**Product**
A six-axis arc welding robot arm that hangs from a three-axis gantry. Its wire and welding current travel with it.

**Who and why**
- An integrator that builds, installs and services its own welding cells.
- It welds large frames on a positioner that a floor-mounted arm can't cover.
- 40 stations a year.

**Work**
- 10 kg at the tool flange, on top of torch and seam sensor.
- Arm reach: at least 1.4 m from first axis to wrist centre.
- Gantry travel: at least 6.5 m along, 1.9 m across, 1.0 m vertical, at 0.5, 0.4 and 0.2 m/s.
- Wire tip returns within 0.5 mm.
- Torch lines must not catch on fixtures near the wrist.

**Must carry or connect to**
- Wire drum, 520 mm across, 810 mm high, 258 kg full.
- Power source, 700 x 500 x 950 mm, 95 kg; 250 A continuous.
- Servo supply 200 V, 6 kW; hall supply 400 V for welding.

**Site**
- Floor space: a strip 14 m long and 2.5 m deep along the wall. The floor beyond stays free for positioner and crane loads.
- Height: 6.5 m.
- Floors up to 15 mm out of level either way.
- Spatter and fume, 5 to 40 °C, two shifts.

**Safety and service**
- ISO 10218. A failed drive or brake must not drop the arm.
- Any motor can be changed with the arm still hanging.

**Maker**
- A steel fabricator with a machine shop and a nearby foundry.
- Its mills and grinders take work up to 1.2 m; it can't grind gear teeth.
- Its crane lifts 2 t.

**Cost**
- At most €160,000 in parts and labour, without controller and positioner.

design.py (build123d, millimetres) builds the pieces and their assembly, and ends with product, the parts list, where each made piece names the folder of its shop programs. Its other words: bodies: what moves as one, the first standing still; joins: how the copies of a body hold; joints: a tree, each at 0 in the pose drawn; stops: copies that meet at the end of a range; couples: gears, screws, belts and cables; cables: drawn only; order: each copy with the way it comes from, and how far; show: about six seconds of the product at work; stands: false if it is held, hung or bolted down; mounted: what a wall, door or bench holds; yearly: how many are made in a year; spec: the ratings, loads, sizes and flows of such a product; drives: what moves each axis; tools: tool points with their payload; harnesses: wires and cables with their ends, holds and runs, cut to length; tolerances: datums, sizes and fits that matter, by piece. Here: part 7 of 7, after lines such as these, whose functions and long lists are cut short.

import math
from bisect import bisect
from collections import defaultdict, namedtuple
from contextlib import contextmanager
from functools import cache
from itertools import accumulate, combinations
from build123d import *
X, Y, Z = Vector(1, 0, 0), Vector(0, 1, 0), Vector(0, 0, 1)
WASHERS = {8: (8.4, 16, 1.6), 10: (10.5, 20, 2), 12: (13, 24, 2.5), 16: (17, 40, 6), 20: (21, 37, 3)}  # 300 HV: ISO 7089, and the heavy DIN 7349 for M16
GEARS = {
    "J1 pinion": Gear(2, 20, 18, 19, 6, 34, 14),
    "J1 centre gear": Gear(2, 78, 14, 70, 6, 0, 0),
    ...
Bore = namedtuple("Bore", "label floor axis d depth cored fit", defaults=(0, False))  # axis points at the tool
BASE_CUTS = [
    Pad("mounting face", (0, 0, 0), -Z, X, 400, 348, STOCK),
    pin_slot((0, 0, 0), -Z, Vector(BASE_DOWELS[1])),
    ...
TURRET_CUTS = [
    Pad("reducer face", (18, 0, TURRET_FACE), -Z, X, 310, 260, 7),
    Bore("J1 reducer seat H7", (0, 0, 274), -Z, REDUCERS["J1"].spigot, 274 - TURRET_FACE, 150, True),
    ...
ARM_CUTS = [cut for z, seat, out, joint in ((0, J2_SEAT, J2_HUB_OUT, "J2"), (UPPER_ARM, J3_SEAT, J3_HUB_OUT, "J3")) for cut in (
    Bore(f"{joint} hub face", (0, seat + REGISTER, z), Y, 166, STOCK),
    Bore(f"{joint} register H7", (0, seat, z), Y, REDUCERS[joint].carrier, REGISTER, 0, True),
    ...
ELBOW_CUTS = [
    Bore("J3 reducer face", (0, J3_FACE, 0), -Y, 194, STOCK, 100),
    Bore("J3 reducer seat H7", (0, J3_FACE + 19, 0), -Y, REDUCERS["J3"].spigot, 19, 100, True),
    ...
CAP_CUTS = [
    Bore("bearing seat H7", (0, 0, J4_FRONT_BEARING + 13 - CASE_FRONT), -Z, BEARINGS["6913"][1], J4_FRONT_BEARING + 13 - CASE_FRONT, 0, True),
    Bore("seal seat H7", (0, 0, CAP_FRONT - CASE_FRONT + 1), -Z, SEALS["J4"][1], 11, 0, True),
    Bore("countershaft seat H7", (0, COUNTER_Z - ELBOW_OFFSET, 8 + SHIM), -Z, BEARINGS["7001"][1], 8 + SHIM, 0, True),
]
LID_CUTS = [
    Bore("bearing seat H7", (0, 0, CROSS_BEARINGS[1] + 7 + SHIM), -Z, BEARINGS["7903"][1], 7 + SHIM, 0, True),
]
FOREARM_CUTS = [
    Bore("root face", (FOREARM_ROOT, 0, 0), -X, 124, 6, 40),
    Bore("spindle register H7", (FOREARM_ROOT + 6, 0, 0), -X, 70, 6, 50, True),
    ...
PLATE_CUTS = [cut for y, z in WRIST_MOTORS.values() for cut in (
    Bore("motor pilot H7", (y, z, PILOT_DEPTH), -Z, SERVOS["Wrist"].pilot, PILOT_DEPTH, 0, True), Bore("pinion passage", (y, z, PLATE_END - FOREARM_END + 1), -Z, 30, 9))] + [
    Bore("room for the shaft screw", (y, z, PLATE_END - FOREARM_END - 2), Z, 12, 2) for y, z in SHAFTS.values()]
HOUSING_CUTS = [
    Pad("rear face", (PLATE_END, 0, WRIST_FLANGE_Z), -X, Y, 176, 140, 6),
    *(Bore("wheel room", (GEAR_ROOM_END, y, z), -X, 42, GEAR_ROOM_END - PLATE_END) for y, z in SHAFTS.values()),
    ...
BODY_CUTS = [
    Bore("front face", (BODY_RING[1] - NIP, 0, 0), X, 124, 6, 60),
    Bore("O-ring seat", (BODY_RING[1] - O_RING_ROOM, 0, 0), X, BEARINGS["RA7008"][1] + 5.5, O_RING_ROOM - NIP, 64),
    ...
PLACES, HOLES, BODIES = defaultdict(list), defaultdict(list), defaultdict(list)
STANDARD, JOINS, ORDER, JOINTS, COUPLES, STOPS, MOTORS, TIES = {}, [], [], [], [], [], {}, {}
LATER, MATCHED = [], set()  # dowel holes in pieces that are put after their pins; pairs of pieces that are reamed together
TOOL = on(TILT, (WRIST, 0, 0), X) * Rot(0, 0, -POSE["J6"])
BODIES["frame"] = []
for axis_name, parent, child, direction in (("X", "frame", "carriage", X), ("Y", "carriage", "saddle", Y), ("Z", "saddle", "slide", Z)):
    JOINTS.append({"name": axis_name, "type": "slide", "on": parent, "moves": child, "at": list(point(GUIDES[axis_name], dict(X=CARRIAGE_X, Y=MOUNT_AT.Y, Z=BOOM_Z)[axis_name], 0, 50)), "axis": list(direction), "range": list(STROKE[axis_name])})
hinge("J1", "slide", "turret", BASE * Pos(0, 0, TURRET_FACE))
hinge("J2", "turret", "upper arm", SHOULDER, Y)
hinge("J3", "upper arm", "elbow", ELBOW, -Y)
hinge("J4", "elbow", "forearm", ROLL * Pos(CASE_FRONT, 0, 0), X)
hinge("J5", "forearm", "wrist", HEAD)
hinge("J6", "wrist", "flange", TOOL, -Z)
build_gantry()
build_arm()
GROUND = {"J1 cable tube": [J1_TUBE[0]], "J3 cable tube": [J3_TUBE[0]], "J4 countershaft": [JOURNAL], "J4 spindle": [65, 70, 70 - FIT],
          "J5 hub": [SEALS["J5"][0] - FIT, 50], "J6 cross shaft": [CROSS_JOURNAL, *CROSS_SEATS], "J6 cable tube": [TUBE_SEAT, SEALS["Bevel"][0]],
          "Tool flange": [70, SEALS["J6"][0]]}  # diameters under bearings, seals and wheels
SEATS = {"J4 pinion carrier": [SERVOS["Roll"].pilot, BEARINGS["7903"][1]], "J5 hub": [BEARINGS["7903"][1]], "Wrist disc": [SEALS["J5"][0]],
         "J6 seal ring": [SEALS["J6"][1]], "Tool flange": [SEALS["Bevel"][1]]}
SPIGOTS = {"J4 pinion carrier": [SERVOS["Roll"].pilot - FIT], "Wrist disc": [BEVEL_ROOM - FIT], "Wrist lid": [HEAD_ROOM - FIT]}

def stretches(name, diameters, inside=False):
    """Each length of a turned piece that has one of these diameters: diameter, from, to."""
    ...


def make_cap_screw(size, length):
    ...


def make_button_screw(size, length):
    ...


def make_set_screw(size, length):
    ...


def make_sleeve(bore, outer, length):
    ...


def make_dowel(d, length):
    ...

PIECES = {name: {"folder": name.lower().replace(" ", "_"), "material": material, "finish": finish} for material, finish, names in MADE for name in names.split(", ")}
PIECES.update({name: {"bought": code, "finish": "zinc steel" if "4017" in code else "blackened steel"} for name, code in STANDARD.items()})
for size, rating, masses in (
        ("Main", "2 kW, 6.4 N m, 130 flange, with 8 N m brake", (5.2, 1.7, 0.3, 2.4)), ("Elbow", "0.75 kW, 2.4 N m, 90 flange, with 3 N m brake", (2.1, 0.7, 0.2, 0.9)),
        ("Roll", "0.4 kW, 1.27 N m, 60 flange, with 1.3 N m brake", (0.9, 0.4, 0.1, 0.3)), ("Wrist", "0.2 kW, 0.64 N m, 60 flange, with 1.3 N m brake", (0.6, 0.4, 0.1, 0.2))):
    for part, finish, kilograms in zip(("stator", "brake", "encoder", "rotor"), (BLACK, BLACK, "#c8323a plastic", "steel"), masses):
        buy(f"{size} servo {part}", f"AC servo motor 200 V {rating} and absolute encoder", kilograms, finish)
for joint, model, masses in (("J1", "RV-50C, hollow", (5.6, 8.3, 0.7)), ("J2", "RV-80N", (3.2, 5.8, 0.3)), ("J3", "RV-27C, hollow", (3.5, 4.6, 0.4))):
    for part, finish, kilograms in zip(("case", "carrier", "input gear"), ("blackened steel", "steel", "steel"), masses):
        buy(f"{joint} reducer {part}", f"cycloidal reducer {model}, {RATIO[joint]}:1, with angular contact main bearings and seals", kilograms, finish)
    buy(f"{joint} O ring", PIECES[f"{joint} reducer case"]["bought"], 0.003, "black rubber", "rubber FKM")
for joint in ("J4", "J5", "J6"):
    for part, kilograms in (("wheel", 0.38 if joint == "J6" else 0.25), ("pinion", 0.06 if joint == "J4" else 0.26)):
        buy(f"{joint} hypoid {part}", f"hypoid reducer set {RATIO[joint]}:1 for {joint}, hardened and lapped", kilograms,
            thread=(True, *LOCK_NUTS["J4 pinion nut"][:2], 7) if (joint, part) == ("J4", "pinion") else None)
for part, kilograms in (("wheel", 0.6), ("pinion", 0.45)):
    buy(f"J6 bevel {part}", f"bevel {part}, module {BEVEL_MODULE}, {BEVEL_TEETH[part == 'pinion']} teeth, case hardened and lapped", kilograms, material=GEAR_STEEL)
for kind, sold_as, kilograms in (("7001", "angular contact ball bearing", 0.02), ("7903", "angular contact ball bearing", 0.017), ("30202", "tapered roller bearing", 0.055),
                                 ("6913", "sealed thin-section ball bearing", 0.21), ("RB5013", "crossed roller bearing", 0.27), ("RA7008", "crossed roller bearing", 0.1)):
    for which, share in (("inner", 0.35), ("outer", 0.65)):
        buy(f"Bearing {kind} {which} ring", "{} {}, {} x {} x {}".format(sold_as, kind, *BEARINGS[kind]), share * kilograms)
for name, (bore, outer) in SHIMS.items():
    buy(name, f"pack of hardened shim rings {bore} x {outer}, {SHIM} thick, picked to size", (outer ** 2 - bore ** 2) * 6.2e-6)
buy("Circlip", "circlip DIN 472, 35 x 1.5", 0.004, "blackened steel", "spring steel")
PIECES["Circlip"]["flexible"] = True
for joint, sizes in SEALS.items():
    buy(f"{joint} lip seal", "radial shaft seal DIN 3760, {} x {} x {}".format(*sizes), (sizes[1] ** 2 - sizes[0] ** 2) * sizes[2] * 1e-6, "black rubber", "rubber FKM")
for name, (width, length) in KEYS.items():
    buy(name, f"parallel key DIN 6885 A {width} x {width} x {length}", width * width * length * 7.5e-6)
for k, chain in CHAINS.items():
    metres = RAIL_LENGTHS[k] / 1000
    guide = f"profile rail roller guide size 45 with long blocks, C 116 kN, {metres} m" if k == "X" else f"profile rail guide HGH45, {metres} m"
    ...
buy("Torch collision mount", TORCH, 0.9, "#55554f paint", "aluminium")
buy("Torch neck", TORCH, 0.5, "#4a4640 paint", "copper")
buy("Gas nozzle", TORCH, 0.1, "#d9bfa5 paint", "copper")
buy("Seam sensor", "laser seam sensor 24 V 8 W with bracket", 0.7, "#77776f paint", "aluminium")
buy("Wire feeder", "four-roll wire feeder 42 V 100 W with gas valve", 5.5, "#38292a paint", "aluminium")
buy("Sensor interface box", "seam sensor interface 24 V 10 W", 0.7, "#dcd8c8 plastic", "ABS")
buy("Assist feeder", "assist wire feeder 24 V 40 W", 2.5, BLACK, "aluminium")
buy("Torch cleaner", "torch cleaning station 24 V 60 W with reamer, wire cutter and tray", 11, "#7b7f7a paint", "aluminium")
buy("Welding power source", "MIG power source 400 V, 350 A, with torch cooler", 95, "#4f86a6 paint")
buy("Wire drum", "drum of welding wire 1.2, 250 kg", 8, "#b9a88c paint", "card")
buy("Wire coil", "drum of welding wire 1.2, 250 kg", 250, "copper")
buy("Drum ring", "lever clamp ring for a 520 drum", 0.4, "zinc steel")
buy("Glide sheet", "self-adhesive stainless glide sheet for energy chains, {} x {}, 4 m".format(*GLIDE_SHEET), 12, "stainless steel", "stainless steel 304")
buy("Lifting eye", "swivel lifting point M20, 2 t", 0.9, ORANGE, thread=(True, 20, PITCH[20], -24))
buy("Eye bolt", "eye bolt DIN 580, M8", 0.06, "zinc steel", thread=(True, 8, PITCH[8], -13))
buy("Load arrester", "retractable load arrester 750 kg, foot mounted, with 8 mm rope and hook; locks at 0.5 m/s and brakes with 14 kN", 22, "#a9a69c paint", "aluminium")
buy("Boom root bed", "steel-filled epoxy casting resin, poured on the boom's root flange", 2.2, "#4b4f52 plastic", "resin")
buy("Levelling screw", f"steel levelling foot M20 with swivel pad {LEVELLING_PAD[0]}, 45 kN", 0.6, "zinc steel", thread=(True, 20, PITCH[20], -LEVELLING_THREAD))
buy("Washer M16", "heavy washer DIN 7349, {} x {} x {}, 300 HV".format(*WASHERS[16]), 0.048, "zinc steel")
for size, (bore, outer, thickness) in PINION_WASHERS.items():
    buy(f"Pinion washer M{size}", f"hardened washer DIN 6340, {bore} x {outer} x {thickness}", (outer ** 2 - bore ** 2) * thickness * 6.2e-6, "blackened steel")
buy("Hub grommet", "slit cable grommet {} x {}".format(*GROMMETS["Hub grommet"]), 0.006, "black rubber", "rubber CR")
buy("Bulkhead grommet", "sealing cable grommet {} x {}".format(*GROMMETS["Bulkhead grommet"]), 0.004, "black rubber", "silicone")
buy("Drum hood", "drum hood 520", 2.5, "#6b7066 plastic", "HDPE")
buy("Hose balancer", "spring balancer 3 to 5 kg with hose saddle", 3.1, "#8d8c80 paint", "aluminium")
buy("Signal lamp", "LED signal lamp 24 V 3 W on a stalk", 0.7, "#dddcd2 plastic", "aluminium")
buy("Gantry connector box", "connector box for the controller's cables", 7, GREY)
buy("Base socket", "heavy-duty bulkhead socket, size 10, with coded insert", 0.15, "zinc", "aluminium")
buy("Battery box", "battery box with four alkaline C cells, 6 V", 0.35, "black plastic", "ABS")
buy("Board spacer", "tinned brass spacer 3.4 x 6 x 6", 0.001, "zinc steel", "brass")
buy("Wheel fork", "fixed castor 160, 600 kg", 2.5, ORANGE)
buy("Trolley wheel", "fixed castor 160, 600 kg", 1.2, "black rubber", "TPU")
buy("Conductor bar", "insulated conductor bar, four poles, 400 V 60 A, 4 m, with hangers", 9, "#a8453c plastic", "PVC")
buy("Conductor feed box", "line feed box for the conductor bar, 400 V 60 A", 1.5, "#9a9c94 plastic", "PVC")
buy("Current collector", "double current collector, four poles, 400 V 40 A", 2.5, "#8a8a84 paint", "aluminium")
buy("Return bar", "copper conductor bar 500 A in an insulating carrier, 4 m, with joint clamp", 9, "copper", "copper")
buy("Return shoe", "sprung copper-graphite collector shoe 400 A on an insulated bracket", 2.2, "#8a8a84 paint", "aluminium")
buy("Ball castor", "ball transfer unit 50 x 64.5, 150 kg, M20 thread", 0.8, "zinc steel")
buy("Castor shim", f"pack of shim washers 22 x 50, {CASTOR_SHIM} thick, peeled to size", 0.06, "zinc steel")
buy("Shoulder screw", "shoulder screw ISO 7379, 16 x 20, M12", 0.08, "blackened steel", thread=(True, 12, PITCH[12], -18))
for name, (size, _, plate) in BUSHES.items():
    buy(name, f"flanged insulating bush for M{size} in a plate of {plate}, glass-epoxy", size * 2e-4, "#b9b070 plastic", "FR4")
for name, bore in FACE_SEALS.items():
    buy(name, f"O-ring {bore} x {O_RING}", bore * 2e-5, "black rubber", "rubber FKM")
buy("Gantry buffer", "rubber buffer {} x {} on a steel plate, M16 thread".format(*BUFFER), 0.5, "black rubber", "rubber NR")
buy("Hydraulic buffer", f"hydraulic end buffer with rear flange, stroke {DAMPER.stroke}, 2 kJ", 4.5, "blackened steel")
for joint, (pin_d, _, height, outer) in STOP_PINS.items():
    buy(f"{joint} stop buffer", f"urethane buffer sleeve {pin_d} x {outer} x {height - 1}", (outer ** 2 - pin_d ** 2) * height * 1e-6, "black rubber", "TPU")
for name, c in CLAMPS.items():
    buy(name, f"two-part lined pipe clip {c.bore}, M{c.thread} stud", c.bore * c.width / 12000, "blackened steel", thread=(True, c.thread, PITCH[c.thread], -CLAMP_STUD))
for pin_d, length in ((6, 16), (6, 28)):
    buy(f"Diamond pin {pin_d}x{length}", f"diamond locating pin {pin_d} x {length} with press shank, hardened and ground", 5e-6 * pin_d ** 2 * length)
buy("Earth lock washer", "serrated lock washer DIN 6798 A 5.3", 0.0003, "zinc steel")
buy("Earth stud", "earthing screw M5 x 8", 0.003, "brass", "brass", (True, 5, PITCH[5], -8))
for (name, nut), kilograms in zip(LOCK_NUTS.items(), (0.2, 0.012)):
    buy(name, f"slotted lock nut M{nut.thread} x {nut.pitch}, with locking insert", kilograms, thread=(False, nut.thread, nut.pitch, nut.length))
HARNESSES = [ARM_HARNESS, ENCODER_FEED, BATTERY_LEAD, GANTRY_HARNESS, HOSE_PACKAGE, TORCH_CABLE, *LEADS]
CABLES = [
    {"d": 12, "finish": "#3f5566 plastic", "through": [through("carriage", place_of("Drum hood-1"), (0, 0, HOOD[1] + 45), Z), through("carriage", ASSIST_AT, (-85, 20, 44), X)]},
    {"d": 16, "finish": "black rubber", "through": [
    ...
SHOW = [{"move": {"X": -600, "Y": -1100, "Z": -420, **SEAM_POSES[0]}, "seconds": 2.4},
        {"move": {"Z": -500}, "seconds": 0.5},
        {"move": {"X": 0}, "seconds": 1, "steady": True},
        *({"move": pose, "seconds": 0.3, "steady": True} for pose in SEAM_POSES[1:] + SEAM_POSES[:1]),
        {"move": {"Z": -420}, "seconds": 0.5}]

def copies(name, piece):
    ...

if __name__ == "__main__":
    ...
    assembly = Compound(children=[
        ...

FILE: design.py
        *copies("Cap screw M6x35", make_cap_screw(6, 35)),  # Cap screw M6x35
        *copies("Dowel 12x30", make_dowel(12, 30)),  # Dowel 12x30
        *copies("Dowel 20x50", make_dowel(20, 50)),  # Dowel 20x50
        *copies("Set screw M4x5", make_set_screw(4, 5)),  # Set screw M4x5
        *copies("Set screw M8x8", make_set_screw(8, 8)),  # Set screw M8x8
        *copies("Washer M12", make_sleeve(*WASHERS[12])),  # Washer M12
        *copies("Cap screw M4x12", make_cap_screw(4, 12)),  # Cap screw M4x12
        *copies("Cap screw M4x16", make_cap_screw(4, 16)),  # Cap screw M4x16
        *copies("Cap screw M8x35", make_cap_screw(8, 35)),  # Cap screw M8x35
        *copies("Cap screw M6x40", make_cap_screw(6, 40)),  # Cap screw M6x40
        *copies("Dowel 25x80", make_dowel(25, 80)),  # Dowel 25x80
        *copies("Cap screw M6x10", make_cap_screw(6, 10)),  # Cap screw M6x10
        *copies("Cap screw M6x30", make_cap_screw(6, 30)),  # Cap screw M6x30
        *copies("Dowel 6x16", make_dowel(6, 16)),  # Dowel 6x16
        *copies("Button screw M4x10", make_button_screw(4, 10)),  # Button screw M4x10
        *copies("Cap screw M5x45", make_cap_screw(5, 45)),  # Cap screw M5x45
        *copies("Cap screw M4x30", make_cap_screw(4, 30)),  # Cap screw M4x30
        *copies("Cap screw M4x25", make_cap_screw(4, 25)),  # Cap screw M4x25
        *copies("Dowel 6x28", make_dowel(6, 28)),  # Dowel 6x28
        *copies("Cap screw M5x16", make_cap_screw(5, 16)),  # Cap screw M5x16
        *copies("Cap screw M6x55", make_cap_screw(6, 55)),  # Cap screw M6x55
        *copies("Cap screw M3x14", make_cap_screw(3, 14)),  # Cap screw M3x14
        *copies("Cap screw M16x55", make_cap_screw(16, 55)),  # Cap screw M16x55
        *copies("Dowel 4x10", make_dowel(4, 10)),  # Dowel 4x10
        *copies("Cap screw M5x20", make_cap_screw(5, 20)),  # Cap screw M5x20
    ])

# Rated and peak at the joint (N or N m), and speed: the motor's torque through its gearing, less losses, within the reducer's ratings.
RATINGS = dict(X=(3000, 7000, 600), Y=(3000, 7000, 500), Z=(7600, 11000, 240),
               J1=(490, 1220, 210), J2=(776, 1900, 173), J3=(265, 660, 210), J4=(58, 150, 400), J5=(27, 75, 400), J6=(17, 45, 600))

# Seats of reducers, motors, bearings and seals are held to H7, and so are the pin holes; ground diameters to h5, turned spigots to h6.
MILLED = {"Base": BASE_CUTS, "Turret": TURRET_CUTS, "Upper arm": ARM_CUTS, "Elbow housing": ELBOW_CUTS, "J4 bearing cap": CAP_CUTS,
          "Forearm": FOREARM_CUTS, "Wrist motor plate": PLATE_CUTS, "Wrist housing": HOUSING_CUTS, "Wrist body": BODY_CUTS, "Wrist lid": LID_CUTS}


def zone(name, axis, coarse):
    """The position of a bore. Those along J4 keep its two shafts in line and at their centre distance, in housing and cap."""
    return 0.035 if name == "J4 bearing cap" or (name, Vector(axis)) == ("Elbow housing", X) else 0.1 if coarse else 0.04


TOLERANCES = {name: {"general": "ISO 2768-mK", "features": [
    *({"at": list(Vector(c.floor) + c.axis * (c.depth / 2)), "d": c.d, "size": "H7", "position": zone(name, c.axis, c.d > 100 or name in ("Upper arm", "Forearm")), "ra": 1.6}
      for c in cuts if isinstance(c, Bore) and c.fit),
    *({"at": list(Vector(h.at) - Vector(h.axis) * (h.depth / 2)), "d": h.d, "size": "H7", "position": zone(name, h.axis, h.d > 10 or name == "Forearm")} for h in HOLES[name] if h.reamed)]} for name, cuts in MILLED.items()}
for table, inside, size, ra in ((GROUND, False, "h5", 0.4), (SPIGOTS, False, "h6", 0.8), (SEATS, True, "H7", 0.8), ({"J4 spindle gear": [GEARS["J4 spindle gear"].bore]}, True, "H5", 0.4)):
    for name, diameters in table.items():
        TOLERANCES.setdefault(name, {"general": "ISO 2768-mK", "features": []})["features"] += [
            {"at": [-d / 2, 0, z - 2], "size": size, "position": 0.01 if ra < 0.8 else 0.03 if d > 100 else 0.02, "ra": ra} for d, _, z in stretches(name, diameters, inside)]

product = {
    "name": "Gantry-mounted six-axis arc welding robot arm",
    "yearly": 40,
    "pieces": PIECES,
    "bodies": dict(BODIES),
    "joins": JOINS,
    "joints": JOINTS,
    "stops": STOPS,
    "couples": COUPLES,
    "drives": [{"joint": k, "by": [MOTORS[k][2][0], MOTORS[k][2][3]], "rated": rated, "peak": peak, "speed": speed, "brake": True, **({"with": "J5"} if k == "J6" else {})}
               for k, (rated, peak, speed) in RATINGS.items()],
    "tools": [{"on": "Tool flange-1", "at": list(TOOL.position), "payload_kg": 10}],
    "harnesses": HARNESSES,
    "cables": CABLES,
    "tolerances": {**TOLERANCES, "together": sorted(map(list, MATCHED))},
    "order": ORDER,
    "show": SHOW,
    "stands": False,
    "mounted": [f"Column foot-{n}" for n in (1, 2, 3)],  # by four anchor bolts each, which belong to the foundation and are left out
    "spec": {"grams": 13_000_000, "volts": 200, "watts": 6000},  # the arm's 130 kg, and an estimate for gantry, track and loaded trolley; the servos' supply, without the 400 V of the welder
}
